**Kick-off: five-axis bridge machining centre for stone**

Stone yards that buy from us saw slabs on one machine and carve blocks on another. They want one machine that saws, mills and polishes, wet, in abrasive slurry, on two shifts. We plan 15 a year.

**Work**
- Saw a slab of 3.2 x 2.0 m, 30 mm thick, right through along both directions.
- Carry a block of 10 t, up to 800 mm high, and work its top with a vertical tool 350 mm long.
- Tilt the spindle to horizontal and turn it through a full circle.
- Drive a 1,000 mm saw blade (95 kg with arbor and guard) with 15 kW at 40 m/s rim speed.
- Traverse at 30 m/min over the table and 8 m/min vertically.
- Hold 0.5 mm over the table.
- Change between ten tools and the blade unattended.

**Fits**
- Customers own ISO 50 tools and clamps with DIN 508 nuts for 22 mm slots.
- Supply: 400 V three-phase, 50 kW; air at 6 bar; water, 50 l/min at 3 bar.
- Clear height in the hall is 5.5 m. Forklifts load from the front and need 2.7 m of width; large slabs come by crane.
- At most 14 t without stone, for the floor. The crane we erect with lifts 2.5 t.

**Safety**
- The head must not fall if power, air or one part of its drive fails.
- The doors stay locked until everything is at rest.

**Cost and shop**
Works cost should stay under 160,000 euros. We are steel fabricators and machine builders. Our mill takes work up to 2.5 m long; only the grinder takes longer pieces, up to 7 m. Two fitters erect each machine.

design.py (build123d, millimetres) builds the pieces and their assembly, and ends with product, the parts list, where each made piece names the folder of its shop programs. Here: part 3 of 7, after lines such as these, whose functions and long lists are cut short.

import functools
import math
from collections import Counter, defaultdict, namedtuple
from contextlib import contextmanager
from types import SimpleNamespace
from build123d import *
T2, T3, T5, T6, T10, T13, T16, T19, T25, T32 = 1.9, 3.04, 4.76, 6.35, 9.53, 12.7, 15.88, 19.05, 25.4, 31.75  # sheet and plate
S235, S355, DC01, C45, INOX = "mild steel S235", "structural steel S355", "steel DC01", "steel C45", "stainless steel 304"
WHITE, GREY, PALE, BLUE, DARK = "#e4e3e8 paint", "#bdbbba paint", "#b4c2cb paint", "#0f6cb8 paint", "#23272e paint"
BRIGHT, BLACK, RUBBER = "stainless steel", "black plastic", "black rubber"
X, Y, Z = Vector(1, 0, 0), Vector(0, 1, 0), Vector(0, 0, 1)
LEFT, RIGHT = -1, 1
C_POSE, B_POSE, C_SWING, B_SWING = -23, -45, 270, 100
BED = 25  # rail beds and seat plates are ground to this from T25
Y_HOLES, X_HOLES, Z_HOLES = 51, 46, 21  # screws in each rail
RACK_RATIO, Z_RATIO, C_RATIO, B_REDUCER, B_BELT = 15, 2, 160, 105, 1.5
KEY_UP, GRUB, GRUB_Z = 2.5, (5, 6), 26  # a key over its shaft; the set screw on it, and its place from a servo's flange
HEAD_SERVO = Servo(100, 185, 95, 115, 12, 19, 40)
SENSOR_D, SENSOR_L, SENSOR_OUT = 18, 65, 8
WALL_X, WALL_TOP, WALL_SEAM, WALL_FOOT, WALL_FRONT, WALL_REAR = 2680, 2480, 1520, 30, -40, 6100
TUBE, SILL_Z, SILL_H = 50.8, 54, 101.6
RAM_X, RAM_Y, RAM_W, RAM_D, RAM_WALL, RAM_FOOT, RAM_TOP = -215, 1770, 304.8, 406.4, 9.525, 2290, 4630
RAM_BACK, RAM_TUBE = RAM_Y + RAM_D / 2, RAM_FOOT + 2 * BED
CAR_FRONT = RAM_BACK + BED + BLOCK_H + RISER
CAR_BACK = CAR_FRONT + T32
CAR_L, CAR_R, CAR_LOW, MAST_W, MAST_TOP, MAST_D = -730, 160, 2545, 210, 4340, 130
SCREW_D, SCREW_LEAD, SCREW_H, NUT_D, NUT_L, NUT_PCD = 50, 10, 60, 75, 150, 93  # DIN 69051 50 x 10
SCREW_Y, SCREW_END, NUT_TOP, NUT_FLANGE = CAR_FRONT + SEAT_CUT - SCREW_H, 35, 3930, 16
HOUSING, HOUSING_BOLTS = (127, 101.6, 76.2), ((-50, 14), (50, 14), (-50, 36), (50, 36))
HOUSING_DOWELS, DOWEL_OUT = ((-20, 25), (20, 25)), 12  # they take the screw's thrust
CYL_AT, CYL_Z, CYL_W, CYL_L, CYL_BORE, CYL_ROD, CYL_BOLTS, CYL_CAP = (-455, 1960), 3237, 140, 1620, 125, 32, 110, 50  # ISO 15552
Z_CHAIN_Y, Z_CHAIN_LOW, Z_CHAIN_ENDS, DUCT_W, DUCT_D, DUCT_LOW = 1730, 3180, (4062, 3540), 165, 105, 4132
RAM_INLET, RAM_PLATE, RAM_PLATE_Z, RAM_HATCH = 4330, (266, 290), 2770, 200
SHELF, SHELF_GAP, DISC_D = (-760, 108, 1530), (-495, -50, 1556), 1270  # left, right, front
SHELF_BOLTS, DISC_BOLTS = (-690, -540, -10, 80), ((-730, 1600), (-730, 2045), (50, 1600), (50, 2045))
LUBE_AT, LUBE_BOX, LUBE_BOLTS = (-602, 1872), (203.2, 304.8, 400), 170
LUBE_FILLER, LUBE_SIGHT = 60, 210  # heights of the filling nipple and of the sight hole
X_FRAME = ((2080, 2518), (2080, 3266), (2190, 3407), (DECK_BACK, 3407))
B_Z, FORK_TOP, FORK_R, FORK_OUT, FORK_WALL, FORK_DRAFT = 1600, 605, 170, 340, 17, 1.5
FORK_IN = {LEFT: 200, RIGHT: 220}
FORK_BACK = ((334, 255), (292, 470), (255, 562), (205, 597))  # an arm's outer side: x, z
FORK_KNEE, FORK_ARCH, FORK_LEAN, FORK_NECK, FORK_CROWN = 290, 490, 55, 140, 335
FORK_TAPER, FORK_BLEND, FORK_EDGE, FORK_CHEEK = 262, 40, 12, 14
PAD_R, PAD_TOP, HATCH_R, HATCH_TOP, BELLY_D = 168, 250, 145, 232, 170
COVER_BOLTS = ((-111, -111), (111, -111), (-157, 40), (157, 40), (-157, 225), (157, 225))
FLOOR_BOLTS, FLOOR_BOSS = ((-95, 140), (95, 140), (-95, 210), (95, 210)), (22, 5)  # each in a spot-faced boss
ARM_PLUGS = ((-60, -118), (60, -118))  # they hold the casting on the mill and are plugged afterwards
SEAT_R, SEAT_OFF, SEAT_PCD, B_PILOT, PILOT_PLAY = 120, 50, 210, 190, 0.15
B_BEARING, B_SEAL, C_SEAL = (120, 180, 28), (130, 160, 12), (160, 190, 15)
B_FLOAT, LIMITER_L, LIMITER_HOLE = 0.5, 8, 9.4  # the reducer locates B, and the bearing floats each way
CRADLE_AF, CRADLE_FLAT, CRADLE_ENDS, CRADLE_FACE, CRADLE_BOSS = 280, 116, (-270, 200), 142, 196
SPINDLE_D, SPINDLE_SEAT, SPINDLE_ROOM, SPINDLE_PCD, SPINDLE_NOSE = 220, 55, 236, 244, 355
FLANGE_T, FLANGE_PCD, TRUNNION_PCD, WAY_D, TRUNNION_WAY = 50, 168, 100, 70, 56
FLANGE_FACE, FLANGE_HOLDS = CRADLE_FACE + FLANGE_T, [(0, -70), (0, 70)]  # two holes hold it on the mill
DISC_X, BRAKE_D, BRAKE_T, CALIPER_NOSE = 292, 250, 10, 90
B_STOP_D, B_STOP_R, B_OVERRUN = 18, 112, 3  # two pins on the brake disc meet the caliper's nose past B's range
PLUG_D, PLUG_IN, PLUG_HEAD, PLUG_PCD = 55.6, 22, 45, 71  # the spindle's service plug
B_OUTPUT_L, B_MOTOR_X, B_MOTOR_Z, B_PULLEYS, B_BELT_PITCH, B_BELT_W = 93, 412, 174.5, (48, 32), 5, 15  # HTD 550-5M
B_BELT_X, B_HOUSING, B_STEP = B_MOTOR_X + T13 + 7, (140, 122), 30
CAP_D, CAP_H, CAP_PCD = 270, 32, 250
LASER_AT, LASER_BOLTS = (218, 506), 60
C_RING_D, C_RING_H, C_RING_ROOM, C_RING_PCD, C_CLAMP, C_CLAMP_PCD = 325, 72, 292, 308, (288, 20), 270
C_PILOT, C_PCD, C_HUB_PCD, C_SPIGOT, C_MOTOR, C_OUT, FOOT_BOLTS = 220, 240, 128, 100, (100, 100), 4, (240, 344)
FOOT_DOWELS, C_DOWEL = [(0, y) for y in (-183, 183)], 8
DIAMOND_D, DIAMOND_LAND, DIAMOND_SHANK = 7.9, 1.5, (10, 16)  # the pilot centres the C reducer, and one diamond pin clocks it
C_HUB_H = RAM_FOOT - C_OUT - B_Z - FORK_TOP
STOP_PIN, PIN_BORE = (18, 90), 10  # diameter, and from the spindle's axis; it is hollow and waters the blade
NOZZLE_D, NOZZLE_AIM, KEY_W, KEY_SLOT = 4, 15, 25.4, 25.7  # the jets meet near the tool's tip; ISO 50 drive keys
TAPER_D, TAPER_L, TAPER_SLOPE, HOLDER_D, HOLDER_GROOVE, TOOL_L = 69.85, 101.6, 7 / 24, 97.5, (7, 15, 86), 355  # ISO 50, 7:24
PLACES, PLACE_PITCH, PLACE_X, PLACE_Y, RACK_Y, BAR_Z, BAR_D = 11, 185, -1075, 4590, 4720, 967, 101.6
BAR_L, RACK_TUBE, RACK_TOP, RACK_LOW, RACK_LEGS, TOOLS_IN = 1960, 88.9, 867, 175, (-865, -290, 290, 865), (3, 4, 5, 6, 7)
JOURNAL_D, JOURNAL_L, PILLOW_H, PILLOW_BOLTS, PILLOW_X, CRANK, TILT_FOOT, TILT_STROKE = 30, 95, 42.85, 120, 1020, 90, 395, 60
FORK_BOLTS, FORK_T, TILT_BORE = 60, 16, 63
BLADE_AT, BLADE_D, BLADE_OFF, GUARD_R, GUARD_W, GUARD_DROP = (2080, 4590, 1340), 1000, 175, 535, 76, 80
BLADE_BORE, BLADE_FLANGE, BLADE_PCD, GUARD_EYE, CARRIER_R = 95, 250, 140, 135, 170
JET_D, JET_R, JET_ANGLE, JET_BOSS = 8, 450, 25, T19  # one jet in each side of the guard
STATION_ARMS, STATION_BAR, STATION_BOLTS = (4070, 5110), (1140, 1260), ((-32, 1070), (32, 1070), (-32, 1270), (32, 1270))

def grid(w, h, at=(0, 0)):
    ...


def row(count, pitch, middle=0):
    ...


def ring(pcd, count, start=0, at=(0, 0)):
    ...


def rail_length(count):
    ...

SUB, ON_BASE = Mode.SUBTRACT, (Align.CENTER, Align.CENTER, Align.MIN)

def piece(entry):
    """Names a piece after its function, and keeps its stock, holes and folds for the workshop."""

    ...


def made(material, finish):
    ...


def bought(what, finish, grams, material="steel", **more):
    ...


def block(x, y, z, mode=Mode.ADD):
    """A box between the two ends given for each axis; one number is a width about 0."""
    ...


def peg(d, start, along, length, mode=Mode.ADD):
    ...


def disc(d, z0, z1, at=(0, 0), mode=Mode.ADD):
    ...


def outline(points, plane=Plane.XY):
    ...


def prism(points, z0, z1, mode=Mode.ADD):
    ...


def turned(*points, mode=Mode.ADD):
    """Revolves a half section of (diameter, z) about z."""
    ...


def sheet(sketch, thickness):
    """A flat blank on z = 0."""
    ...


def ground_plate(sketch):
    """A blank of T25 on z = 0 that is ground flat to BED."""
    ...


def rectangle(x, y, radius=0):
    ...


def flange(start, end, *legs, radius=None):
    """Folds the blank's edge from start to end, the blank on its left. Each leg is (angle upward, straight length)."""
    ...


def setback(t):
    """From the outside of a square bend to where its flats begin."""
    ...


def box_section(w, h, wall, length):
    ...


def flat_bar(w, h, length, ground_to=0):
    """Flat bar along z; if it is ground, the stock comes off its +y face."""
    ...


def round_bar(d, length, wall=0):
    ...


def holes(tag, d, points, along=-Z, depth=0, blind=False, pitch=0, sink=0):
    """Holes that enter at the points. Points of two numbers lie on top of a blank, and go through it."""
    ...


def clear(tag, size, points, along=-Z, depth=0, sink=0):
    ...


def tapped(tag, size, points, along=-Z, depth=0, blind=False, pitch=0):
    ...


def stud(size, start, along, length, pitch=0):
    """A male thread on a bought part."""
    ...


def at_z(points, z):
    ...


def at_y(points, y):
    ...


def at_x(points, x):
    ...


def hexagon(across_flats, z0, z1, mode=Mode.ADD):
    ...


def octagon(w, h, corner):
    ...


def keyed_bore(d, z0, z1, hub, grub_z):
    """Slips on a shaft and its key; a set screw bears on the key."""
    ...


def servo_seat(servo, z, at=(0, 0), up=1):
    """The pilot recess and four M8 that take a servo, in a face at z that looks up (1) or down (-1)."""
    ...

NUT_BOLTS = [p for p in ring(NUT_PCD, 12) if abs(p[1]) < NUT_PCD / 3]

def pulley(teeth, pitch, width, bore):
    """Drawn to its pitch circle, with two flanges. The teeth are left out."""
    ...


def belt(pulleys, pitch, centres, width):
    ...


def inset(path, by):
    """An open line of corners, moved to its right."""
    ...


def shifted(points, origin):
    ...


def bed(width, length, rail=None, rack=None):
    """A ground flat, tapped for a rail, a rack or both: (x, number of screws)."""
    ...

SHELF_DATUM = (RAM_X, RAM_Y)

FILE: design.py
LUBE_TABS = row(2, LUBE_BOX[1] + 30, LUBE_AT[1])


@made(S235, WHITE)
def make_shelf():
    (left, right, front), (gap_left, gap_right, gap_front) = SHELF, SHELF_GAP
    corners = [(CAR_L + 2, CAR_BACK), (CAR_L + 2, X_FRAME[0][0] - 8), (left, X_FRAME[0][0] - 8), (left, front), (right, front), (right, CAR_BACK), (gap_right, CAR_BACK), (gap_right, gap_front), (gap_left, gap_front), (gap_left, CAR_BACK)]
    spots = functools.partial(shifted, origin=SHELF_DATUM)
    with BuildPart() as part:
        sheet(outline(spots(corners)), T13)
        clear("carriage", 10, spots([(x, CAR_FRONT + T32 / 2) for x in SHELF_BOLTS]))
        tapped("disc", 8, spots(DISC_BOLTS))
        tapped("pump", 8, spots([(LUBE_AT[0], y) for y in row(2, LUBE_BOLTS, LUBE_AT[1])]))
        tapped("hood", 6, spots([(LUBE_AT[0], y) for y in LUBE_TABS]))
    return part.part


@made("aluminium 5052-H32", "#55545c paint")
def make_splash_disc():
    spots = functools.partial(shifted, origin=SHELF_DATUM)
    with BuildPart() as part:
        with BuildSketch() as blank:
            Circle(DISC_D / 2)
            add(rectangle((SHELF_GAP[0] - RAM_X, SHELF_GAP[1] - RAM_X), (SHELF_GAP[2] - RAM_Y, SCREW_Y - RAM_Y + 55), 5), mode=SUB)
        sheet(blank.sketch, T6)
        clear("shelf", 8, spots(DISC_BOLTS))
    return part.part


@made("aluminium 6061-T6", "aluminium")
def make_disc_spacer():
    with BuildPart() as part:
        round_bar(25.4, 25)
        clear("screw", 8, [(0, 0, 25)], -Z, 25)
    return part.part


@made(S235, WHITE)
def make_pump_hood():
    with BuildPart() as part:
        box_section(*LUBE_BOX[:2], 3.175, LUBE_BOX[2])
        holes("cable", 32, [(0, LUBE_BOX[1] / 2, 100)], -Y, 3.175)
        holes("service", 32, [(-LUBE_BOX[0] / 2, 0, z) for z in (LUBE_FILLER, LUBE_SIGHT)], X, 3.175)  # to fill the pump, and to see its level
    return part.part


@made(S235, WHITE)
def make_pump_hood_lid():
    with BuildPart() as part:
        sheet(rectangle(LUBE_BOX[0] - 2, LUBE_BOX[1] - 2, 6), T3)
    return part.part


@made(S235, WHITE)
def make_pump_hood_tab():
    with BuildPart() as part:
        sheet(rectangle(60, 30), T5)
        clear("shelf", 6, [(0, 0)])
    return part.part


# ================================================================ ram
Z_BED_L = rail_length(Z_HOLES) + 10
RAM_PLATE_BOLTS, HATCH_AT = grid(RAM_PLATE[0] - 30, RAM_PLATE[1] - 30), (0, -RAM_D / 2, round(RAM_PLATE_Z - RAM_TUBE, 1))
RAM_HOLDS = grid(120, 240, (0, HATCH_AT[2]))  # they hold the tube on the mill and vent it afterwards


@made(S355, BLUE)
def make_ram():
    with BuildPart() as part:
        box_section(RAM_W, RAM_D, RAM_WALL, RAM_TOP - T5 - RAM_TUBE)
        holes("cables", 80, [(RAM_W / 2, Z_CHAIN_Y - RAM_Y, RAM_INLET - 6 - RAM_TUBE)], -X, RAM_WALL)
        holes("start", 50, [HATCH_AT], Y, RAM_WALL)
        for side in (LEFT, RIGHT):
            holes("hold", 8.5, at_y(RAM_HOLDS, side * RAM_D / 2), -Y * side, RAM_WALL)
        peg(RAM_HATCH, HATCH_AT, Y, RAM_WALL, SUB)  # the hatch to the head's plugs and the C servo
        tapped("plate", 5, [(x, -RAM_D / 2, z + RAM_PLATE_Z - RAM_TUBE) for x, z in RAM_PLATE_BOLTS], Y, RAM_WALL)
    return part.part


@made(S235, BLUE)
def make_ram_lid():
    with BuildPart() as part:
        sheet(rectangle(RAM_W - 4, RAM_D - 4, 2 * RAM_WALL - 2), T5)
    return part.part


@made(S355, BLUE)
def make_ram_foot():
    with BuildPart() as part:
        with BuildSketch() as blank:
            RectangleRounded(RAM_W, RAM_D, 2 * RAM_WALL)
            Polygon(*octagon(266, 324, 62), align=None, mode=SUB)
        ground_plate(blank.sketch)
        tapped("head", 16, grid(*FOOT_BOLTS))
        holes("dowel", 12, FOOT_DOWELS)
    return part.part


@made(S235, BLUE)
def make_z_bed():
    return bed(TUBE, Z_BED_L, rail=(0, Z_HOLES))


@made(S235, BLUE)
def make_nut_pad():
    with BuildPart() as part:
        flat_bar(HOUSING[0], T25, HOUSING[2], BED)
        tapped("housing", 10, at_y(HOUSING_BOLTS, BED - T25 / 2), -Y, BED)
        holes("dowel", 12, at_y(HOUSING_DOWELS, BED - T25 / 2), -Y, BED)
    return part.part


NUT_AXIS = SCREW_Y - RAM_BACK - BED


@made(C45, "blackened steel")
def make_nut_housing():
    width, depth, high = HOUSING
    with BuildPart() as part:
        block(width, (-NUT_AXIS, depth - NUT_AXIS), (0, high))
        turned((0, 0), (NUT_D, 0), (NUT_D, high - 0.5), (NUT_D + 1, high), (0, high), mode=SUB)
        tapped("nut", 10, at_z(NUT_BOLTS, high), -Z, 18, blind=True)
        clear("pad", 10, at_y(HOUSING_BOLTS, depth - NUT_AXIS), -Y, depth)
        holes("dowel", 12, at_y(HOUSING_DOWELS, -NUT_AXIS), Y, DOWEL_OUT + 2, blind=True)
    return part.part


ROD_REACH = RAM_X - RAM_W / 2 - CYL_AT[0]


@made(S235, "#9db4cc paint")
def make_rod_bracket():
    with BuildPart() as part:
        sheet(outline([(-30, -30), (ROD_REACH, -110), (ROD_REACH, -8), (30, 30), (-30, 30)]), T19)
        clear("rod", 24, [(0, 0)])
    return part.part


@made(S235, "#9db4cc paint")
def make_rod_gusset():
    with BuildPart() as part:
        sheet(outline([(0, 0), (0, -110), (12, -110), (ROD_REACH, -12), (ROD_REACH, 0)]), T10)
    return part.part


@made(S235, BLUE)
def make_cable_duct():
    back, high = setback(T3), RAM_TOP - DUCT_LOW
    half = DUCT_W / 2 - back
    with BuildPart() as part:
        sheet(rectangle(2 * half, (0, high - back - 8)), T3)
        flange((half, 0), (half, high - back - 8), (90, DUCT_D - back))
        flange((half, high - back - 8), (-half, high - back - 8), (90, DUCT_D - back))
        flange((-half, high - back - 8), (-half, 0), (90, DUCT_D - back))
    return part.part


@made("aluminium 5052-H32", WHITE)
def make_ram_plate():
    with BuildPart() as part:
        sheet(rectangle(*RAM_PLATE, 5), T2)
        clear("ram", 5, RAM_PLATE_BOLTS)
    return part.part


# ================================================================ C axis
C_BOLTS, C_DOWELS = [p for p in ring(C_PCD, 8) if abs(p[0]) > 1], ring(C_PCD, 2, 90)
C_DRIVE = f"hollow cycloidal reducer {C_RATIO}:1 with main bearings and motor flange, 1176 N m, under 1 arcmin"
C_JOURNAL, C_DRAINS = C_SEAL[0], grid(100, 310)

@made(S355, BLUE)
def make_c_plate():
    with BuildPart() as part:
        with BuildSketch() as blank:
            RectangleRounded(RAM_W, RAM_D, 2 * RAM_WALL)
            Circle(C_PILOT / 2, mode=SUB)
        ground_plate(blank.sketch)
        clear("ram", 16, grid(*FOOT_BOLTS))
        holes("dowel", 12, FOOT_DOWELS)
        holes("dowel", DIAMOND_SHANK[0], at_z(C_DOWELS[1:], BED), -Z, DIAMOND_SHANK[1], blind=True)
        tapped("reducer", 8, C_BOLTS)
        tapped("clamp", 6, ring(C_CLAMP_PCD, 8, 22.5))
        tapped("ring", 6, ring(C_RING_PCD, 4, 45))
        holes("drain", 8.5, C_DRAINS)
        holes("air", 8.5, [(0, -C_CLAMP_PCD / 2 - 2)])
    return part.part


@bought(C_DRIVE, "blackened steel", 14000)
def make_c_reducer():
    motor, top = (0, C_MOTOR[0]), C_MOTOR[1]
    with BuildPart() as part:
        disc(C_PILOT - PILOT_PLAY, -BED, top - 30)
        disc(C_PCD + 20, 0, 20)
        disc(110, top - 30, top)
        block(HEAD_SERVO.frame + 8, (0, C_MOTOR[0] + HEAD_SERVO.frame / 2 + 4), (top - 55, top))
        disc(C_JOURNAL + 0.1, -BED, 40, mode=SUB)
        disc(C_JOURNAL + 16.1, -0.1, 40.1, mode=SUB)
        disc(80.1, 40, top, mode=SUB)
        disc(2 * C_MOTOR[0] - 39, top - 48.5, top - 37.5, mode=SUB)
        disc(40.1, top - 50.1, top - 7.9, motor, SUB)
        disc(30, top - 8, top, motor, SUB)
        servo_seat(HEAD_SERVO, top, motor)
        peg(8, (*motor, top - GRUB_Z), Y, HEAD_SERVO.frame, SUB)  # to reach the set screw
        clear("plate", 8, at_z(C_BOLTS, 20), -Z, 20)
        holes("dowel", C_DOWEL, at_z(C_DOWELS, 20), -Z, 20)
    return part.part


@bought(C_DRIVE, "steel", 8000)
def make_c_reducer_output():
    low = -BED - C_OUT
    with BuildPart() as part:
        disc(C_JOURNAL, low, 40)
        disc(C_JOURNAL + 16, 0, 40)
        disc(80, 40, C_MOTOR[1])
        disc(2 * C_MOTOR[0] - 41, C_MOTOR[1] - 48, C_MOTOR[1] - 38)  # the centre gear
        disc(WAY_D, low, C_MOTOR[1], mode=SUB)
        disc(C_SPIGOT, low, low + 6, mode=SUB)
        tapped("hub", 12, at_z(ring(C_HUB_PCD, 8, 22.5), low), Z, 24, blind=True)
    return part.part


@bought(C_DRIVE, "steel", 300)
def make_c_reducer_input():
    with BuildPart() as part:
        disc(40, 8, 50)
        keyed_bore(HEAD_SERVO.shaft, 8, HEAD_SERVO.reach + 2, 40, GRUB_Z)
    return part.part


@bought("pneumatic rotary brake for a 160 shaft, spring applied, 1200 N m", "blackened steel", 6500)
def make_c_brake():
    with BuildPart() as part:
        disc(C_CLAMP[0], 0, C_CLAMP[1])
        disc(C_JOURNAL + 0.3, 0, C_CLAMP[1], mode=SUB)
        clear("plate", 6, at_z(ring(C_CLAMP_PCD, 8, 22.5), 0), Z, C_CLAMP[1])
    return part.part


@made(INOX, BRIGHT)
def make_c_ring():
    seat, deep = C_SEAL[1:]
    with BuildPart() as part:
        turned(
            *[(seat + 2, 0), (C_RING_D - 2, 0), (C_RING_D, 1), (C_RING_D, C_RING_H - 1), (C_RING_D - 2, C_RING_H), (C_RING_ROOM, C_RING_H)],
            *[(C_RING_ROOM, 20), (C_JOURNAL + 8, 20), (C_JOURNAL + 8, deep), (seat, deep), (seat, 1)],
        )
        clear("plate", 6, at_z(ring(C_RING_PCD, 4, 45), 0), Z, C_RING_H)
    return part.part


@made(C45, "nickel")
def make_c_hub():
    spigot, d, high = C_SPIGOT - PILOT_PLAY, C_JOURNAL, C_HUB_H
    with BuildPart() as part:
        turned(
            *[(WAY_D, -5), (spigot - 2, -5), (spigot, -4), (spigot, 0), (d - 2, 0), (d, 1), (d, high - 2), (d - 4, high)],
            *[(spigot, high), (spigot, high + 4), (spigot - 2, high + 5), (WAY_D, high + 5)],
        )
        clear("fork", 12, at_z(ring(C_HUB_PCD, 8, 22.5), 0), Z, high)
    return part.part


def lip_seal(shaft, bore, width):
    """As sold: over its bore, and with the lip under its shaft."""
    with BuildPart() as part:
        turned((bore + 0.3, 0), (bore + 0.3, width), (bore - 6, width), (bore - 6, 3), (shaft + 8, 3), (shaft + 5, width - 2), (shaft - 1, width - 3), (shaft + 4, 0))
    return part.part


@bought("rotary shaft lip seal 160 x 190 x 15, NBR", RUBBER, 190, "rubber NBR")
def make_c_seal():
    return lip_seal(*C_SEAL)


@bought("rotary shaft lip seal 130 x 160 x 12, NBR", RUBBER, 130, "rubber NBR")
def make_b_seal():
    return lip_seal(*B_SEAL)


# ================================================================ fork: one hollow casting, parted at y = 0
def fork_profile(wall=0.0, foot=FORK_R + 30):
    """The fork from the front; with a wall, the room inside it."""
    right = [(FORK_IN[RIGHT] - FORK_LEAN, FORK_ARCH), (FORK_IN[RIGHT], FORK_KNEE), (FORK_IN[RIGHT], -foot), (FORK_BACK[0][0], -foot), *FORK_BACK]
    left = [*((-x, z) for x, z in FORK_BACK[::-1]), (-FORK_BACK[0][0], -foot), (-FORK_IN[LEFT], -foot), (-FORK_IN[LEFT], FORK_KNEE), (FORK_LEAN - FORK_IN[LEFT], FORK_ARCH)]
    corners = right + left
    return inset(corners[-1:] + corners + corners[:1], -wall)[1:-1]


def arm_end(radius, top, neck=None, peak=0, plane=Plane.XY):
    """Round about B below, straight above it; then it narrows to the neck, or ends in a low gable."""
    upper = [(neck, FORK_TOP), (-neck, FORK_TOP)] if neck else [(0, top + peak)] if peak else []
    with BuildSketch(plane) as sketch:
        with BuildLine():
            ThreePointArc((-radius, 0), (0, -radius), (radius, 0))
            Polyline((radius, 0), (radius, top), *upper, (-radius, top), (-radius, 0))
        make_face()
    return sketch.sketch


def seat_face(side):
    return FORK_IN[side] + SEAT_OFF


def boss_face(side):
    return FORK_IN[side] + FORK_WALL + FLOOR_BOSS[1]


def fork_body(wall=0.0, cheek=0.0):
    """Arms and yoke with their blends; with a wall and a cheek thickness, the room inside them."""
    with BuildPart() as body:
        with BuildSketch(Plane.XZ) as front:
            Polygon(*fork_profile(wall), align=None)
            fillet([v for v in front.vertices() if 0 < v.Y < FORK_TOP - 20 - wall], FORK_BLEND)
        extrude(front.sketch, FORK_R + 5, both=True, taper=0 if wall else FORK_DRAFT)
        extrude(arm_end(FORK_R - cheek, FORK_TAPER, FORK_NECK - cheek, plane=Plane.YZ), FORK_OUT, both=True, mode=Mode.INTERSECT)
        cheeks = [f for f in body.faces() if f.is_planar and abs(f.normal_at().Y) > 0.9 or not f.is_planar and f.center().Z < 0]
        rim = Counter(edge for face in cheeks for edge in face.edges())
        fillet([edge for edge, count in rim.items() if count == 1], FORK_EDGE - cheek / 2)
    return body.part


def fork_skin():
    """The casting's outside, without stock."""
    with BuildPart() as skin:
        add(fork_body())
        turned((0, FORK_ARCH + 8), (FORK_CROWN - 40, FORK_ARCH + 8), (FORK_CROWN, FORK_TOP - 22), (FORK_CROWN - 14, FORK_TOP - 12), (C_JOURNAL + 24, FORK_TOP - 8), (C_JOURNAL + 12, FORK_TOP), (0, FORK_TOP))
        for side in (LEFT, RIGHT):
            extrude(arm_end(PAD_R, PAD_TOP, peak=4, plane=Plane.YZ.offset(side * FORK_OUT)), 16, dir=-X * side)
        with Locations(Plane((LASER_AT[0], -FORK_NECK + 10, LASER_AT[1]), z_dir=-Y).location):
            Cone(46, 40, FORK_R - FORK_NECK, align=ON_BASE)
    return skin.part


def fork_room(stock=0.0, past=0.0):
    """What the core forms: the inside of both arms and the yoke, the hatches and the ways. With stock, the seats as cast."""
    with BuildPart() as room:
        add(fork_body(FORK_WALL, FORK_CHEEK))
        low, high, crown = FORK_ARCH + FORK_WALL, FORK_TOP - 30, FORK_CROWN - 2 * FORK_CHEEK
        turned((0, low), (crown - 44, low), (crown - 36, low + 4), (crown - 8, high - 8), (crown - 20, high), (0, high))  # the crown is hollow
        block(2 * FORK_OUT, 2 * FORK_R, (high, FORK_TOP), SUB)
        for side in (LEFT, RIGHT):
            extrude(arm_end(HATCH_R, HATCH_TOP, plane=Plane.YZ.offset(side * (FORK_OUT - 30))), 30 + past, dir=X * side)
            peg(2 * SEAT_R, (side * FORK_IN[side], 0, 0), X * side, SEAT_OFF + stock, SUB)
            for at in at_x(FLOOR_BOLTS, side * (boss_face(side) + stock)):
                peg(FLOOR_BOSS[0], at, -X * side, FORK_WALL, SUB)
        peg(B_PILOT - 2 * stock, (-seat_face(LEFT) - stock, 0, 0), X, SEAT_OFF + stock + past)
        peg(B_SEAL[1] - 2 * stock, (seat_face(RIGHT) + stock, 0, 0), -X, SEAT_OFF + stock + past)
        peg(B_BEARING[1] - 2 * stock, (seat_face(RIGHT) + stock, 0, 0), -X, B_BEARING[2] + 2 * B_FLOAT)
        disc(BELLY_D, FORK_ARCH - past, FORK_ARCH + FORK_WALL + 5)
        disc(WAY_D, FORK_TOP - 35, FORK_TOP + past)
    return room.part


@made("cast iron", BLUE)
def make_fork():
    skin, room = fork_skin(), fork_room(past=1)
    with BuildPart() as part:
        add(skin)
        add(room, mode=SUB)
        disc(C_SPIGOT, FORK_TOP - 6, FORK_TOP, mode=SUB)
        clear("hub", 12, at_z(ring(C_HUB_PCD, 8, 22.5), FORK_TOP), -Z, 30)
        tapped("laser", 6, [(x, -FORK_R + 10, LASER_AT[1]) for x in row(2, LASER_BOLTS, LASER_AT[0])], Y, 12, blind=True)
        holes("lead", 8.5, [(LASER_AT[0], -FORK_R + 10, LASER_AT[1])], Y, 35)
        for side in (LEFT, RIGHT):
            tapped("seat", 8, at_x(ring(SEAT_PCD, 8, 22.5), side * seat_face(side)), -X * side, 20, blind=True)
            tapped("floor", 8, at_x(FLOOR_BOLTS, side * boss_face(side)), -X * side, FORK_WALL + FLOOR_BOSS[1])
            tapped("plug", 8, at_x(ARM_PLUGS, side * (FORK_IN[side] + FORK_WALL)), -X * side, FORK_WALL)
            tapped("cover", 6, at_x(COVER_BOLTS, side * FORK_OUT), -X * side, 13, blind=True)
    return part.part


@bought("closing plug 170, NBR", RUBBER, 150, "rubber NBR")
def make_belly_plug():
    with BuildPart() as part:
        turned((0, 0), (BELLY_D + 2, 0), (BELLY_D + 2, 14), (BELLY_D - 8, 14), (BELLY_D - 8, 4), (0, 4))
    return part.part


@bought("cross line laser in a sealed housing, 24 V, 5 mW", BLUE, 700, "aluminium")
def make_cross_laser():
    with BuildPart() as part:
        disc(LASER_BOLTS + 20, 0, 8)
        block(34, 50, (8, 40))
        peg(46, (0, 60, 45), -Y, 165)
        peg(38, (-95, 45, 45), X, 95)
        with Locations((0, 55, 45)):
            Sphere(30)
        peg(30, (0, -105, 45), Y, 8, SUB)
        clear("fork", 6, at_z([(x, 0) for x in row(2, LASER_BOLTS)], 8), -Z, 8)
    return part.part


# ================================================================ B axis, left arm: reducer, belt and servo; z points out of the arm
B_DRIVE = f"cycloidal reducer {B_REDUCER}:1 with main bearings and output seal, 1000 N m, under 1 arcmin"
B_SEAT = seat_face(LEFT) - FLANGE_FACE
TRUNNION_BOLTS, FLANGE_BOLTS = ring(TRUNNION_PCD, 10), ring(FLANGE_PCD, 12, 15)
B_INPUT_END = B_BELT_X + B_BELT_W + 2 - FLANGE_FACE
B_PLATE_BEARING = (25, 47, 12)  # 6005: tight on its shaft, and free to slide in the plate's H7 seat
B_CENTRE_CAP = (33, 2)  # DIN 908: it shuts the output's centre bore, which leads to the input shaft's back


@bought(B_DRIVE, "blackened steel", 8000)
def make_b_reducer():
    with BuildPart() as part:
        disc(B_PILOT - PILOT_PLAY, 14, B_OUTPUT_L - 2)
        disc(SEAT_PCD + 20, B_SEAT, B_SEAT + 20)
        disc(150.1, 0, B_OUTPUT_L, mode=SUB)
        disc(166.1, 29.9, 75.1, mode=SUB)
        clear("fork", 8, at_z(ring(SEAT_PCD, 8, 22.5), B_SEAT + 20), -Z, 20)
    return part.part


@bought(B_DRIVE, "steel", 7500)
def make_b_reducer_output():
    with BuildPart() as part:
        disc(150, 0, B_OUTPUT_L)
        disc(166, 30, 75)
        disc(WAY_D - 0.04, -5, 0)
        disc(32.1, 20, B_OUTPUT_L, mode=SUB)
        tapped("cap", B_CENTRE_CAP[0], [(0, 0, -5)], Z, 25, pitch=B_CENTRE_CAP[1])
        disc(44.1, 19.9, 70.1, mode=SUB)
        clear("flange", 10, at_z(TRUNNION_BOLTS, B_OUTPUT_L), -Z, B_OUTPUT_L)
    return part.part


@bought(B_DRIVE, "steel", 1400)
def make_b_reducer_input():
    plate = B_MOTOR_X - FLANGE_FACE
    with BuildPart() as part:
        disc(44, 20, 70)
        disc(32, 20, plate)
        disc(B_PLATE_BEARING[0] + 0.01, plate, plate + B_PLATE_BEARING[2])
        disc(HEAD_SERVO.shaft, plate, B_INPUT_END)
        block((0, HEAD_SERVO.shaft / 2 + KEY_UP), 6, (B_INPUT_END - 18, B_INPUT_END - 2))  # its key
    return part.part


@bought(f"screw plug DIN 908 M{B_CENTRE_CAP[0]} x {B_CENTRE_CAP[1]}, stainless A2, with its seal", BRIGHT, 130, INOX)
def make_centre_cap():
    size, pitch = B_CENTRE_CAP
    with BuildPart() as part:
        disc(39, 0, 5)
        stud(size, (0, 0, 0), -Z, 16, pitch=pitch)
        hexagon(17, -4, 5, SUB)
    return part.part


PILLAR_L = B_MOTOR_X - boss_face(LEFT)


@bought(f"hexagon spacer M8 x {PILLAR_L}, male and female", "zinc steel", 470)
def make_pillar():
    with BuildPart() as part:
        hexagon(19, 0, PILLAR_L)
        stud(8, (0, 0, 0), -Z, 12)
        tapped("plate", 8, [(0, 0, PILLAR_L)], -Z, 16, blind=True)
    return part.part


@made("aluminium 6061-T6", "aluminium")
def make_b_motor_plate():
    with BuildPart() as part:
        sheet(outline([(-40, -40), (40, -40), (112, 120), (112, 234), (-112, 234), (-112, 120)]), T13)
        holes("bearing", B_PLATE_BEARING[1], [(0, 0)])
        holes("pilot", HEAD_SERVO.pilot + 3, [(0, B_MOTOR_Z)])  # with room to tighten the belt
        holes("pillar", 9, FLOOR_BOLTS)
        holes("servo", 10, ring(HEAD_SERVO.pcd, 4, 45, (0, B_MOTOR_Z)))
    return part.part


def bearing_ring(sizes, outer):
    bore, outside, width = sizes
    split = bore + 0.32 * (outside - bore)
    with BuildPart() as part:
        disc(outside if outer else split, 0, width)
        disc(split + 0.1 if outer else bore, 0, width, mode=SUB)
    return part.part


@piece({"bought": "BEARING 6005"})
def make_input_bearing_outer():
    return bearing_ring(B_PLATE_BEARING, True)


@piece({"bought": "BEARING 6005"})
def make_input_bearing_inner():
    return bearing_ring(B_PLATE_BEARING, False)


@bought("toothed pulley HTD 48-5M-15, bore 19", "aluminium", 220, "aluminium")
def make_b_pulley():
    return pulley(B_PULLEYS[0], B_BELT_PITCH, B_BELT_W, HEAD_SERVO.shaft)


@bought("toothed pulley HTD 32-5M-15, bore 19", "aluminium", 100, "aluminium")
def make_b_motor_pulley():
    return pulley(B_PULLEYS[1], B_BELT_PITCH, B_BELT_W, HEAD_SERVO.shaft)


@bought("toothed belt HTD 550-5M-15", RUBBER, 35, "rubber")
def make_b_belt():
    return belt(B_PULLEYS, B_BELT_PITCH, B_MOTOR_Z, B_BELT_W)


@made("PA12", BLUE)
def make_b_housing():
    wall, (high, low) = 5, B_HOUSING
    with BuildPart() as part:
        for off, mode in ((0, Mode.ADD), (wall, SUB)):
            with BuildPart(mode=mode) as body:
                extrude(arm_end(PAD_R - off, PAD_TOP - off), high - off, dir=Z)
                fillet(body.edges().filter_by(Axis.Z).group_by(Axis.Y)[-1], 14 - off)
                fillet(body.edges().group_by(Axis.Z)[-1], 12 - off)
                slope = [(B_STEP + 15, high - off), (B_STEP, low - off), (-75, low - off), (-PAD_R, low - 26 - off), (-PAD_R, high)]
                extrude(outline(slope, Plane.YZ), PAD_R, both=True, mode=SUB)
        for at in COVER_BOLTS:
            disc(19, 0, low - 22 if at[1] < 0 else low - 2, at)
            disc(13, LIMITER_L, high, at, SUB)
        holes("fork", LIMITER_HOLE, at_z(COVER_BOLTS, LIMITER_L), -Z, LIMITER_L)
    return part.part


# ================================================================ B axis, right arm: trunnion, bearing and brake; z points out of the arm
BEARING_FACE = seat_face(RIGHT) - B_FLOAT
TRUNNION_L, HUB_L = BEARING_FACE - FLANGE_FACE, DISC_X + BRAKE_T - BEARING_FACE
B_STOP_ANGLE = B_SWING + B_OVERRUN + math.degrees(math.asin((CALIPER_NOSE + B_STOP_D) / 2 / B_STOP_R))
B_STOPS = [tuple((Y * B_STOP_R).rotate(Axis.Z, side * B_STOP_ANGLE))[:2] for side in (LEFT, RIGHT)]


@made(C45, "nickel")
def make_trunnion():
    spigot, seat, shoulder, end = WAY_D - 0.04, B_BEARING[0] + 0.02, TRUNNION_L - B_BEARING[2], TRUNNION_L - 0.2
    with BuildPart() as part:
        turned(
            *[(TRUNNION_WAY, -5), (spigot - 2, -5), (spigot, -4), (spigot, 0), (B_SEAL[0] - 4, 0), (B_SEAL[0], 2), (B_SEAL[0], shoulder)],
            *[(seat, shoulder), (seat, end - 1), (seat - 2, end), (TRUNNION_WAY, end)],
        )
        clear("flange", 10, at_z(TRUNNION_BOLTS, end), -Z, end)
    return part.part


BEARING_6024 = "deep groove ball bearing 6024-2RS, 120 x 180 x 28"


@bought(BEARING_6024, "steel", 1350)
def make_trunnion_bearing_outer():
    return bearing_ring(B_BEARING, True)


@bought(BEARING_6024, "steel", 750)
def make_trunnion_bearing_inner():
    return bearing_ring(B_BEARING, False)


@made(S235, "blackened steel")
def make_bearing_retainer():
    with BuildPart() as part:
        with BuildSketch() as blank:
            Circle(SEAT_PCD / 2 + 12)
            Circle(B_BEARING[1] / 2 - 8, mode=SUB)
        sheet(blank.sketch, T6)
        clear("fork", 8, ring(SEAT_PCD, 8, 22.5))
    return part.part


@made(C45, "steel")
def make_brake_disc():
    web = HUB_L - BRAKE_T
    with BuildPart() as part:
        turned((TRUNNION_WAY, 0), (134, 0), (136, 1), (136, web), (BRAKE_D, web), (BRAKE_D, HUB_L - 1), (BRAKE_D - 2, HUB_L), (TRUNNION_WAY + 6, HUB_L), (TRUNNION_WAY, HUB_L - 3))
        clear("flange", 10, at_z(TRUNNION_BOLTS, HUB_L), -Z, HUB_L)
        tapped("stop", 10, at_z(B_STOPS, HUB_L), -Z, BRAKE_T)
        tapped("plug", 4, at_z(ring(PLUG_PCD, 3, 90), HUB_L), -Z, 10, blind=True)
    return part.part


@bought("stop pin M10 with a polyurethane sleeve 18 x 10", "#d9b23a plastic", 18)
def make_b_stop():
    with BuildPart() as part:
        disc(B_STOP_D, 0, 10)
        hexagon(6, 5, 10, SUB)
        stud(10, (0, 0, 0), -Z, BRAKE_T)
    return part.part


@bought("keyed service plug of the spindle, on a guide sleeve: 400 V 45 A, encoder, two coolant and two air couplings", BLACK, 900, "PA6")
def make_spindle_plug():
    """It is pushed in through the trunnion once the spindle sits, and drawn out before the spindle is changed. The sleeve lines the bore."""
    tip, bore = SPINDLE_D / 2 - PLUG_IN + 0.5 - DISC_X - BRAKE_T, PLUG_D - 5.6
    with BuildPart() as part:
        turned((0, tip), (PLUG_D - 4, tip), (PLUG_D, tip + 2), (PLUG_D, 0), (82, 0), (82, 4), (bore + 8, 4), (bore, 0), (bore, tip + PLUG_HEAD), (0, tip + PLUG_HEAD))
        block(6.2, (PLUG_D / 2 - 4, PLUG_D), (tip, tip + PLUG_IN + 2), SUB)  # keyway
        clear("disc", 4, at_z(ring(PLUG_PCD, 3, 90), 4), -Z, 4)
    return part.part


@bought("floating disc brake caliper, spring applied, released by air through its booster, 24 kN at the pads", "#b03028 paint", 6000)
def make_b_caliper():
    slot = DISC_X - boss_face(RIGHT)
    with BuildPart() as part:
        block(214, (128, 222), (0, 14))
        block(110, (128, 200), (14, slot + 32))
        block(CALIPER_NOSE, (96, 128), (slot - 6, slot + 28))
        block(CALIPER_NOSE, (96, BRAKE_D / 2 + 2), (slot - 0.4, slot + BRAKE_T + 0.4), SUB)
        clear("fork", 8, at_z(FLOOR_BOLTS, 14), -Z, 14)
    return part.part


COVER_PORTS = (0, 205), (-90, 175)


@made(INOX, BRIGHT)
def make_arm_cover():
    with BuildPart() as part:
        sheet(arm_end(PAD_R, PAD_TOP), T6)
        holes("way", CAP_PCD - 30, [(0, 0)])
        clear("fork", 6, COVER_BOLTS)
        tapped("cap", 5, ring(CAP_PCD, 4))
        tapped("breather", 20, COVER_PORTS[:1], pitch=1.5)
        holes("water", 16.5, COVER_PORTS[1:])
    return part.part


@made("acetal (POM)", BLACK)
def make_cable_cap():
    room = CAP_PCD - 24
    with BuildPart() as part:
        turned((room, 0), (CAP_D, 0), (CAP_D, CAP_H - 3), (CAP_D - 6, CAP_H), (0, CAP_H), (0, CAP_H - 6), (room, CAP_H - 6))
        clear("cover", 5, at_z(ring(CAP_PCD, 4), CAP_H), -Z, CAP_H)
    return part.part


@bought("membrane breather vent M20 x 1.5", BLACK, 60, "PA6")
def make_breather():
    with BuildPart() as part:
        turned((0, 0), (56, 0), (56, 28), (40, 40), (0, 40))
        stud(20, (0, 0, 0), -Z, 8, pitch=1.5)
    return part.part


@bought("push-in hose fitting M16 x 1.5, bore 11", "brass", 50, "brass")
def make_hose_fitting():
    with BuildPart() as part:
        hexagon(24, 0, 22)
        stud(16, (0, 0, 0), -Z, 14, pitch=1.5)
        disc(11, -14, 22, mode=SUB)
    return part.part


ELBOW_DEEP, ELBOW_BARB = 40, 43


@bought("bulkhead elbow, M16 x 1.5 with sealing face to a push-lock barb for 13 mm hose, bore 11", "brass", 190, "brass")
def make_bulkhead_elbow():
    with BuildPart() as part:
        block(26, 26, (-ELBOW_DEEP - 12, 0))
        peg(14, (0, 0, -ELBOW_DEEP), Y, ELBOW_BARB)
        disc(11, -ELBOW_DEEP - 7, 0, mode=SUB)
        peg(10.5, (0, 0, -ELBOW_DEEP), Y, ELBOW_BARB, SUB)
        tapped("fitting", 16, [(0, 0, 0)], -Z, 14, pitch=1.5)
    return part.part


# ================================================================ cradle and spindle; the tool points down z
CRADLE_PLATE, CRADLE_PLATE_Z, HOOD_BOLTS = (108, 430), -35, ring(252, 4, 22.5)
CRADLE_PLUGS = [(y, z) for y in row(2, 70) for z in (-170, 125)]  # they hold the casting on the mill and are plugged afterwards


def cradle_section():
    a, b = CRADLE_AF / 2, CRADLE_FLAT / 2
    half = [(b, -a), (a, -b), (a + 1.2, 0), (a, b), (b, a)]  # the ridge is the draft
    return half + [(-x, y) for x, y in half[::-1]]


@made("cast iron", BLUE)
def make_cradle():
    low, top = CRADLE_ENDS
    with BuildPart() as part:
        prism(cradle_section(), low, top)
        peg(CRADLE_BOSS, (-CRADLE_FACE, 0, 0), X, 2 * CRADLE_FACE)
        turned(
            *[(0, low), (SPINDLE_D + 2, low), (SPINDLE_D, low + 1), (SPINDLE_D, low + SPINDLE_SEAT), (SPINDLE_ROOM, low + SPINDLE_SEAT + 8)],
            *[(SPINDLE_ROOM, top - SPINDLE_SEAT - 8), (SPINDLE_D, top - SPINDLE_SEAT), (SPINDLE_D, top - 1), (SPINDLE_D + 2, top), (0, top)],
            mode=SUB,
        )
        peg(WAY_D, (-CRADLE_FACE, 0, 0), X, 2 * CRADLE_FACE, SUB)
        tapped("spindle", 8, at_z(ring(SPINDLE_PCD, 8, 22.5), low), Z, 20, blind=True)
        tapped("hood", 6, at_z(HOOD_BOLTS, top), -Z, 14, blind=True)
        tapped("plate", 5, at_y(grid(CRADLE_PLATE[0] - 20, CRADLE_PLATE[1] - 24, (0, CRADLE_PLATE_Z)), -CRADLE_AF / 2), Y, 10, blind=True)
        for side in (LEFT, RIGHT):
            tapped("flange", 8, at_x(FLANGE_BOLTS, side * CRADLE_FACE), -X * side, 17.5, blind=True)
            tapped("plug", 8, at_x(CRADLE_PLUGS, side * CRADLE_FACE), -X * side, 32)
    return part.part


@made(C45, BLUE)
def make_trunnion_flange():
    spigot = WAY_D - 0.04
    with BuildPart() as part:
        turned(
            *[(TRUNNION_WAY, -5), (spigot - 2, -5), (spigot, -4), (spigot, 0), (CRADLE_BOSS, 0), (CRADLE_BOSS, FLANGE_T - 3), (CRADLE_BOSS - 6, FLANGE_T)],
            *[(WAY_D + 2, FLANGE_T), (WAY_D, FLANGE_T - 1), (WAY_D, FLANGE_T - 6), (TRUNNION_WAY, FLANGE_T - 6)],
        )
        seats = at_z(FLANGE_BOLTS, FLANGE_T - 10)
        clear("cradle", 8, seats, -Z, FLANGE_T - 10)
        holes("head", 15, seats, Z, 10)
        holes("hold", 8.5, at_z(FLANGE_HOLDS, FLANGE_T), -Z, FLANGE_T)
        tapped("trunnion", 10, at_z(TRUNNION_BOLTS, FLANGE_T), -Z, 24, blind=True)
    return part.part


@made("aluminium 5052-H32", "#f4f4f4 paint")
def make_cradle_plate():
    with BuildPart() as part:
        sheet(rectangle(*CRADLE_PLATE, 10), T2)
        clear("cradle", 5, grid(CRADLE_PLATE[0] - 20, CRADLE_PLATE[1] - 24))
    return part.part


@made("PA12", BLUE)
def make_spindle_hood():
    with BuildPart() as part:
        turned((214, 0), (272, 0), (272, LIMITER_L), (226, LIMITER_L), (176, 48), (160, 84), (96, 100), (84, 138), (0, 142), (0, 138), (77, 134), (89, 97), (153, 81), (169, 46), (214, 8))
        holes("cradle", LIMITER_HOLE, at_z(HOOD_BOLTS, LIMITER_L), -Z, LIMITER_L)
    return part.part


SPINDLE = "liquid-cooled motor spindle ISO 50, 400 V 23 kW, 220 N m, 8000 rpm, with drawbar, taper blow, air-purged labyrinth, encoder, thermal protector, sunk service socket, water ring and self-closing guard coupling"
NOZZLES, NOZZLE_Z, WATER_PORT = ring(214, 6), 12 - SPINDLE_NOSE, Vector(1, 1, 0).normalized()
WATER_PORT_AT = WATER_PORT * 125 + Z * (NOZZLE_Z + 21)


@bought(SPINDLE, "#2b2a2e paint", 95000)
def make_spindle():
    low, top = CRADLE_ENDS
    d, nose = SPINDLE_D - 0.04, NOZZLE_Z
    with BuildPart() as part:
        turned(
            *[(129, nose), (236, nose), (250, nose + 8), (250, nose + 34), (226, nose + 34), (226, low - 22), (264, low - 22), (264, low), (d, low), (d, top - 2)],
            *[(d - 4, top), (140, top), (140, top + 72), (64, top + 72), (64, top + 122), (0, top + 122), (0, top - 19.9), (150.1, top - 19.9), (150.1, low + 19.9), (129, low + 19.9)],
        )
        clear("cradle", 8, at_z(ring(SPINDLE_PCD, 8, 22.5), low - 22), Z, 22)
        holes("key", 14.5, at_z(ring(SPINDLE_PCD, 8, 22.5), nose), Z, low - 22 - nose)
        tapped("nozzle", 10, at_z(NOZZLES, nose), Z, 10, blind=True, pitch=1)
        holes("stop", STOP_PIN[0] + 0.2, [(0, STOP_PIN[1], nose)], Z, 27, sink=STOP_PIN[0] + 4)  # keeps the blade's guard from turning
        peg(PIN_BORE, (0, STOP_PIN[1], nose + 21), Y, 17, SUB)  # and waters it; the poppet that the pin opens is left out
        peg(PLUG_D + 0.2, (SPINDLE_D / 2, 0, 0), -X, PLUG_IN, SUB)  # the service socket
        block((SPINDLE_D / 2 - PLUG_IN, SPINDLE_D / 2 - 3), 6, (PLUG_D / 2 - 3.5, PLUG_D / 2 + 1))  # its key
        turned((204, nose + 12), (222, nose + 12), (222, nose + 28), (204, nose + 28), mode=SUB)  # the gallery that feeds the nozzles
        tapped("water", 16, [tuple(WATER_PORT_AT)], -WATER_PORT, 16, pitch=1.5)
    return part.part


@bought(SPINDLE, BRIGHT, 35000)
def make_spindle_shaft():
    low, top = CRADLE_ENDS
    face = -SPINDLE_NOSE
    with BuildPart() as part:
        turned(
            *[(TAPER_D, face), (150, face), (156, face + 4), (156, face + 11), (128.9, face + 11), (128.9, low + 20), (150, low + 20), (150, top - 20), (0, top - 20)],
            *[(0, face + TAPER_L + 45), (TAPER_D - TAPER_L * TAPER_SLOPE, face + TAPER_L + 45), (TAPER_D - TAPER_L * TAPER_SLOPE, face + TAPER_L)],
        )
        key = [(KEY_W / 2, face), (KEY_W / 2, face - 10), (KEY_W / 2 - 1, face - 12)]  # drive keys, with a lead-in
        for side in (LEFT, RIGHT):
            extrude(outline(key + [(-y, z) for y, z in key[::-1]], Plane.YZ.offset(side * 38)), 22, dir=X * side)
    return part.part


def holder(*below):
    """An ISO 50 tool holder, gauge line on z = 0, with pull stud, gripper groove and key slots."""
    start, end, root = HOLDER_GROOVE
    tip = TAPER_D - TAPER_L * TAPER_SLOPE
    with BuildPart() as part:
        turned(
            *[(0, TAPER_L + 34), (28, TAPER_L + 34), (28, TAPER_L + 26), (21, TAPER_L + 24), (21, TAPER_L), (tip, TAPER_L), (TAPER_D, 0), (TAPER_D, -3)],
            *[(HOLDER_D, -3), (HOLDER_D, -start), (root, -start), (root, -end), (HOLDER_D, -end), (HOLDER_D, -19), *below],
        )
        for side in (LEFT, RIGHT):
            block((side * 37, side * 60), KEY_SLOT, (-19, 0), SUB)
    return part.part


@bought("ISO 50 tool holder with diamond finger mill 36", "#d8cfc4 steel", 5500)
def make_finger_mill():
    return holder((60, -19), (52, -120), (72, -130), (72, -165), (36, -175), (36, 6 - TOOL_L), (26, -TOOL_L), (0, -TOOL_L))


@bought("ISO 50 tool holder with tapered diamond carving tool", "steel", 4200)
def make_carving_tool():
    return holder((46, -19), (42, -130), (30, -150), (26, -240), (10, -330), (0, -330))


@bought("ball-jointed water nozzle M10 x 1", "chrome", 20, "brass")
def make_nozzle():
    """Its spout is set toward +x."""
    ball, aim = Vector(0, 0, 4), Z.rotate(Axis.Y, NOZZLE_AIM)
    with BuildPart() as part:
        turned((0, 0), (18, 0), (18, 5), (13, 8), (0, 8))
        stud(10, (0, 0, 0), -Z, 10, pitch=1)
        peg(7, ball, aim, 10)
        disc(NOZZLE_D, -10, ball.Z, mode=SUB)
        with Locations(ball):
            Sphere(NOZZLE_D / 2 + 0.5, mode=SUB)
        peg(NOZZLE_D, ball, aim, 10, SUB)
    return part.part


# ================================================================ tool rack: a bar with eleven forks, tilted back by a cylinder to shed slurry
RACK_L, SKID_L = 2 * PILLOW_X + 60, 500
BAR_TOP = BAR_Z + BAR_D / 2 + T10
PILLOW_Z, JOURNAL_SHOULDER = BAR_Z - PILLOW_H, PILLOW_X - BAR_L / 2 - 19
CRANK_X = BAR_L / 2 + JOURNAL_L - T13
TILT_X = CRANK_X + T13 + 1


@made(S235, PALE)
def make_rack_beam():
    with BuildPart() as part:
        box_section(RACK_TUBE, RACK_TUBE, 4.763, RACK_L)
    return part.part


@made(S235, PALE)
def make_rack_leg():
    with BuildPart() as part:
        box_section(RACK_TUBE, RACK_TUBE, 4.763, RACK_TOP - RACK_LOW - 2 * RACK_TUBE)
    return part.part


@made(S235, PALE)
def make_rack_skid():
    with BuildPart() as part:
        box_section(RACK_TUBE, RACK_TUBE, 9.525, SKID_L)
        tapped("foot", 24, [(0, -RACK_TUBE / 2, z) for z in row(2, SKID_L - 90, SKID_L / 2)], Y, 9.525)
    return part.part


@bought("levelling foot M24 x 150, pad 100, for floor anchors", BRIGHT, 1500)
def make_rack_foot():
    with BuildPart() as part:
        turned((0, 0), (100, 0), (100, 10), (50, 20), (0, 20))
        hexagon(36, 20, 36)
        stud(24, (0, 0, 36), Z, 104)
    return part.part


@made(S235, PALE)
def make_pillow_riser():
    high = PILLOW_Z - RACK_TOP
    with BuildPart() as part:
        flat_bar(TUBE, high, 165)
        tapped("pillow", 12, [(0, high / 2, z) for z in row(2, PILLOW_BOLTS, 82.5)], -Y, 24, blind=True)
    return part.part


PILLOW = "stainless pillow block ball bearing SUCP206, bore 30"


@bought(PILLOW, BRIGHT, 1000, INOX)
def make_pillow_block():
    with BuildPart() as part:
        block(165, (-PILLOW_H, 17 - PILLOW_H), 46)
        disc(82, -16, 16)
        disc(44.1, -23, 23, mode=SUB)
        disc(52.1, -9.1, 9.1, mode=SUB)
        clear("riser", 12, [(x, 17 - PILLOW_H, 0) for x in row(2, PILLOW_BOLTS)], -Y, 17)
    return part.part


@bought(PILLOW, BRIGHT, 200, INOX)
def make_pillow_ring():
    with BuildPart() as part:
        disc(44, -19, 19)
        disc(52, -9, 9)
        disc(JOURNAL_D, -19, 19, mode=SUB)
    return part.part


@made(INOX, BRIGHT)
def make_tool_bar():
    with BuildPart() as part:
        round_bar(BAR_D, BAR_L, 3.175)
    return part.part


@made(INOX, BRIGHT)
def make_bar_end():
    with BuildPart() as part:
        with BuildSketch() as blank:
            Circle(BAR_D / 2 - 1.5)
        sheet(blank.sketch, T10)
        holes("journal", 32, [(0, 0)])
    return part.part


@made(INOX, BRIGHT)
def make_bar_journal():
    d, end, shoulder, neck = JOURNAL_D + 0.02, 25.03, JOURNAL_SHOULDER, JOURNAL_L - T13
    with BuildPart() as part:
        turned((0, -10), (31.75, -10), (31.75, shoulder), (d, shoulder), (d, shoulder + 40), (d - 1, shoulder + 41), (d - 1, neck), (end, neck), (end, JOURNAL_L - 1), (24, JOURNAL_L), (0, JOURNAL_L))
        holes("cross", 6, [(0, end / 2, neck + T13 / 2)], -Y, end)
    return part.part


@made(INOX, BRIGHT)
def make_fork_bar():
    with BuildPart() as part:
        flat_bar(88.9, 9.525, BAR_L)
        spots = [z for place in row(PLACES, PLACE_PITCH, BAR_L / 2) for z in row(2, FORK_BOLTS, place)]
        tapped("fork", 6, [(28, 9.525 / 2, z) for z in spots], -Y, 9.525)
        tapped("strip", 6, [(-30, 9.525 / 2, z) for z in row(4, 600, BAR_L / 2)], -Y, 9.525)
    return part.part


@made(DC01, "#1c2736 paint")
def make_number_strip():
    with BuildPart() as part:
        sheet(rectangle(BAR_L, (-13, 14)), T2)
        flange((BAR_L / 2, 14), (-BAR_L / 2, 14), (90, 95))
        clear("bar", 6, [(x, 0) for x in row(4, 600)])
    return part.part


FORK_REACH = RACK_Y - 28 - PLACE_Y


def tool_fork():
    start, end, root = HOLDER_GROOVE
    with BuildPart() as part:
        prism([(-60, -18), (60, -18), (60, 50), (45, 75), (45, FORK_REACH + 14), (-45, FORK_REACH + 14), (-45, 75), (-60, 50)], 0, end - start - 0.1)
        disc(root + 0.1, 0, FORK_T, (0, 0), SUB)
        block(root - 1.2, (-20, 0), (0, FORK_T), SUB)
        block(27, (0, 62), (2.2, FORK_T), SUB)  # room for the spindle's drive key
        nib = [((KEY_SLOT - 0.1) / 2, 62), ((KEY_SLOT - 0.1) / 2, 40), (KEY_SLOT / 2 - 2, 37.5)]
        prism(nib + [(-x, y) for x, y in nib[::-1]], -3.8, 2.2)  # below it, this key keeps the holder from turning
        clear("bar", 6, at_z([(x, FORK_REACH) for x in row(2, FORK_BOLTS)], end - start - 0.1), -Z, end - start - 0.1)
    return part.part


@bought("ISO 50 tool fork with sprung jaws and key", BLACK, 220, "PA6")
def make_tool_fork():
    return tool_fork()

@bought("ISO 50 heavy tool fork of hardened stainless steel, with sprung jaws and key, 100 kg", BRIGHT, 560, "stainless steel 420")
def make_blade_fork():
    return tool_fork()


@made(INOX, BRIGHT)
def make_crank():
    with BuildPart() as part:
        with BuildSketch() as blank:
            SlotCenterPoint((CRANK / 2, 0), (CRANK, 0), 50)
        sheet(blank.sketch, T13)
        holes("journal", 25, [(0, 0)])
        holes("cross", 6, [(0, 25, T13 / 2)], -Y, 50)
        tapped("pin", 10, [(CRANK, 0)])
    return part.part


@made(S235, PALE)
def make_tilt_arm():
    with BuildPart() as part:
        box_section(TUBE, TUBE, 4.763, CRANK_X - RACK_LEGS[-1] - RACK_TUBE / 2)
    return part.part


@made(S235, PALE)
def make_tilt_lug():
    with BuildPart() as part:
        sheet(rectangle((-35, CRANK + 25), 64, 10), T13)
        tapped("pin", 10, [(CRANK, 0)])
    return part.part


@bought("shoulder screw ISO 7379, 12 x 50, M10", "blackened steel", 70)
def make_tilt_pin():
    with BuildPart() as part:
        disc(11.97, 0, 50)
        disc(18, 50, 59)
        hexagon(6, 54, 59, SUB)
        stud(10, (0, 0, 0), -Z, 12)
    return part.part


TILT_CYLINDER = f"pneumatic cylinder, bore {TILT_BORE}, stroke {TILT_STROKE}, with eyes at both ends"
TILT_BARREL, TILT_CAP = (45, 355), 75


@bought(TILT_CYLINDER, "aluminium", 1900, "aluminium")
def make_tilt_cylinder():
    with BuildPart() as part:
        block(49, 30, (-16, TILT_BARREL[0]))
        disc(TILT_BORE + 8, *TILT_BARREL)
        for z in (TILT_BARREL[0], TILT_BARREL[1] - 40):
            block(TILT_CAP, TILT_CAP, (z, z + 40))
        disc(TILT_BORE, 200, 230 + TILT_STROKE, mode=SUB)
        disc(20.1, 200, TILT_BARREL[1], mode=SUB)
        peg(12.05, (-30, 0, 0), X, 60, SUB)
    return part.part


@bought(TILT_CYLINDER, "chrome", 900)
def make_tilt_rod():
    eye = BAR_Z - TILT_FOOT
    with BuildPart() as part:
        disc(TILT_BORE - 0.1, 200, 230)
        disc(20, 200, eye - 14)
        peg(34, (-24.5, 0, eye), X, 49)
        peg(12.05, (-30, 0, eye), X, 60, SUB)
    return part.part


# ================================================================ blade station: the saw blade and its guard, parked on the right wall
STATION_X = BLADE_AT[0] + HOLDER_GROOVE[1] - 0.05  # the fork's seat
STATION_REACH = WALL_X - T13 - STATION_X - T13


@made(S235, WHITE)
def make_station_foot():
    with BuildPart() as part:
        sheet(rectangle(100, (-25, 225), 6), T13)
        clear("wall", 10, shifted(STATION_BOLTS, (0, STATION_BOLTS[0][1])))
    return part.part


@made(S235, WHITE)
def make_station_arm():
    low, top = STATION_BAR[0] - STATION_BAR[1], 0
    with BuildPart() as part:
        corners = [(0, 30), (0, -170), (230, -350), (330, -350), (390, -310), (390, low), (STATION_REACH, low), (STATION_REACH, top), (200, top), (140, 30)]
        sheet(outline(corners), T13)
    return part.part


@made(S235, WHITE)
def make_station_bar():
    half, low = (STATION_ARMS[1] - STATION_ARMS[0]) / 2 + 25, STATION_BAR[0] - STATION_BAR[1]
    with BuildPart() as part:
        sheet(outline([(-half, 0), (-half, low), (-160, low), (-110, low - 50), (110, low - 50), (160, low), (half, low), (half, 0)]), T13)
        tapped("fork", 6, [(x, BLADE_AT[2] - FORK_REACH - STATION_BAR[1]) for x in row(2, FORK_BOLTS)])
        tapped("switch", SENSOR_D, [(0, -130)], pitch=1)
    return part.part


ARBOR = "ISO 50 blade arbor with flange 250, and a guard carrier on sealed bearings with its hollow stop pin, locked to the arbor while out of the spindle"
BLADE_BOLTS, CARRIER_BOLTS = ring(BLADE_PCD, 6), [tuple(Vector(CARRIER_R - 17, 0).rotate(Axis.Z, a))[:2] for a in (0, 60, 120, 180)]
CARRIER_Z = GUARD_W / 2 + T3 + T10 - BLADE_OFF
CARRIER_PORTS = {side: Vector(side * 22, STOP_PIN[1], CARRIER_Z + 34) for side in (LEFT, RIGHT)}
JET_AT = tuple((X * JET_R).rotate(Axis.Z, JET_ANGLE))[:2]


@bought(ARBOR, BRIGHT, 17000)
def make_blade_arbor():
    seat, shank = 3 - BLADE_OFF, [(80, -19), (80, -80), (96, -80), (96, -120), (80, -120), (80, 30 - BLADE_OFF)]
    body = holder(*shank, (BLADE_FLANGE, seat + 11), (BLADE_FLANGE, seat), (BLADE_BORE - 0.1, seat), (BLADE_BORE - 0.1, seat - 5.5), (0, seat - 5.5))
    with BuildPart() as part:
        add(body)
        tapped("blade", 10, at_z(BLADE_BOLTS, seat), Z, 24)
    return part.part


@bought(ARBOR, BRIGHT, 6000, "aluminium")
def make_guard_carrier():
    d, off = STOP_PIN
    with BuildPart() as part:
        disc(2 * CARRIER_R, CARRIER_Z, CARRIER_Z + 10)
        disc(130, CARRIER_Z - 8, -70)
        block(2 * CARRIER_PORTS[RIGHT].X, (off - d, off + d), (CARRIER_Z, -2))
        disc(d, -2, 23, (0, off))
        with Locations((0, off, 23)):
            Cone(d / 2, d / 2 - 3, 4, align=ON_BASE)
        disc(PIN_BORE, CARRIER_PORTS[RIGHT].Z, 27, (0, off), SUB)
        peg(11, CARRIER_PORTS[LEFT], X, 2 * CARRIER_PORTS[RIGHT].X, SUB)
        for side, port in CARRIER_PORTS.items():
            tapped("water", 16, [tuple(port)], -X * side, 15, pitch=1.5)
        disc(80.1, -BLADE_OFF, 0, mode=SUB)
        disc(96.1, -120.1, -79.9, mode=SUB)
        clear("guard", 8, at_z(CARRIER_BOLTS, CARRIER_Z + 10), -Z, 10)
    return part.part


@made(INOX, BRIGHT)
def make_blade_flange():
    with BuildPart() as part:
        with BuildSketch() as blank:
            Circle(BLADE_FLANGE / 2)
        sheet(blank.sketch, T13)
        clear("arbor", 10, BLADE_BOLTS)
    return part.part


@bought("diamond saw blade 1000 x 6, bore 95", "#4a4634 paint", 33000)
def make_blade():
    with BuildPart() as part:
        disc(BLADE_D, -3, 3)
        disc(BLADE_BORE, -3, 3, mode=SUB)
        clear("arbor", 10, at_z(BLADE_BOLTS, 3), -Z, 6)
        with PolarLocations(BLADE_D / 2, 48):
            Box(50, 12, 6, mode=SUB)
    return part.part


def arch(radius, drop):
    """Half a disc on two legs; the blade's flanges pass between them."""
    with BuildSketch() as blank:
        Circle(radius)
        add(rectangle(3 * radius, (-2 * radius, 0)), mode=SUB)
        add(rectangle(2 * radius, (-drop, 0)))
        Circle(GUARD_EYE, mode=SUB)
        add(rectangle(2 * GUARD_EYE, (-drop, 0)), mode=SUB)
    return blank.sketch


@made(INOX, BRIGHT)
def make_guard_side():
    with BuildPart() as part:
        sheet(arch(GUARD_R + T3, GUARD_DROP), T3)
        holes("jet", JET_D, [JET_AT])
    return part.part


@made(INOX, BRIGHT)
def make_jet_boss():
    with BuildPart() as part:
        round_bar(38.1, JET_BOSS)
        tapped("fitting", 16, [(0, 0, JET_BOSS)], -Z, JET_BOSS, pitch=1.5)
    return part.part


@made(INOX, BRIGHT)
def make_guard_pad():
    with BuildPart() as part:
        sheet(arch(CARRIER_R + 2, 25), T10)
        tapped("carrier", 8, CARRIER_BOLTS)
    return part.part


@made(INOX, BRIGHT)
def make_guard_rim():
    with BuildPart() as part:
        sheet(rectangle((-GUARD_DROP, 0), GUARD_W), T3)
        flange((0, -GUARD_W / 2), (0, GUARD_W / 2), (180, GUARD_DROP), radius=GUARD_R)
    return part.part


@made(INOX, BRIGHT)
def make_guard_rib():
    with BuildPart() as part:
        sheet(outline([(CARRIER_R + 5, 0), (GUARD_R - 10, 0), (GUARD_R - 10, 12), (CARRIER_R + 5, 42)]), T6)
    return part.part
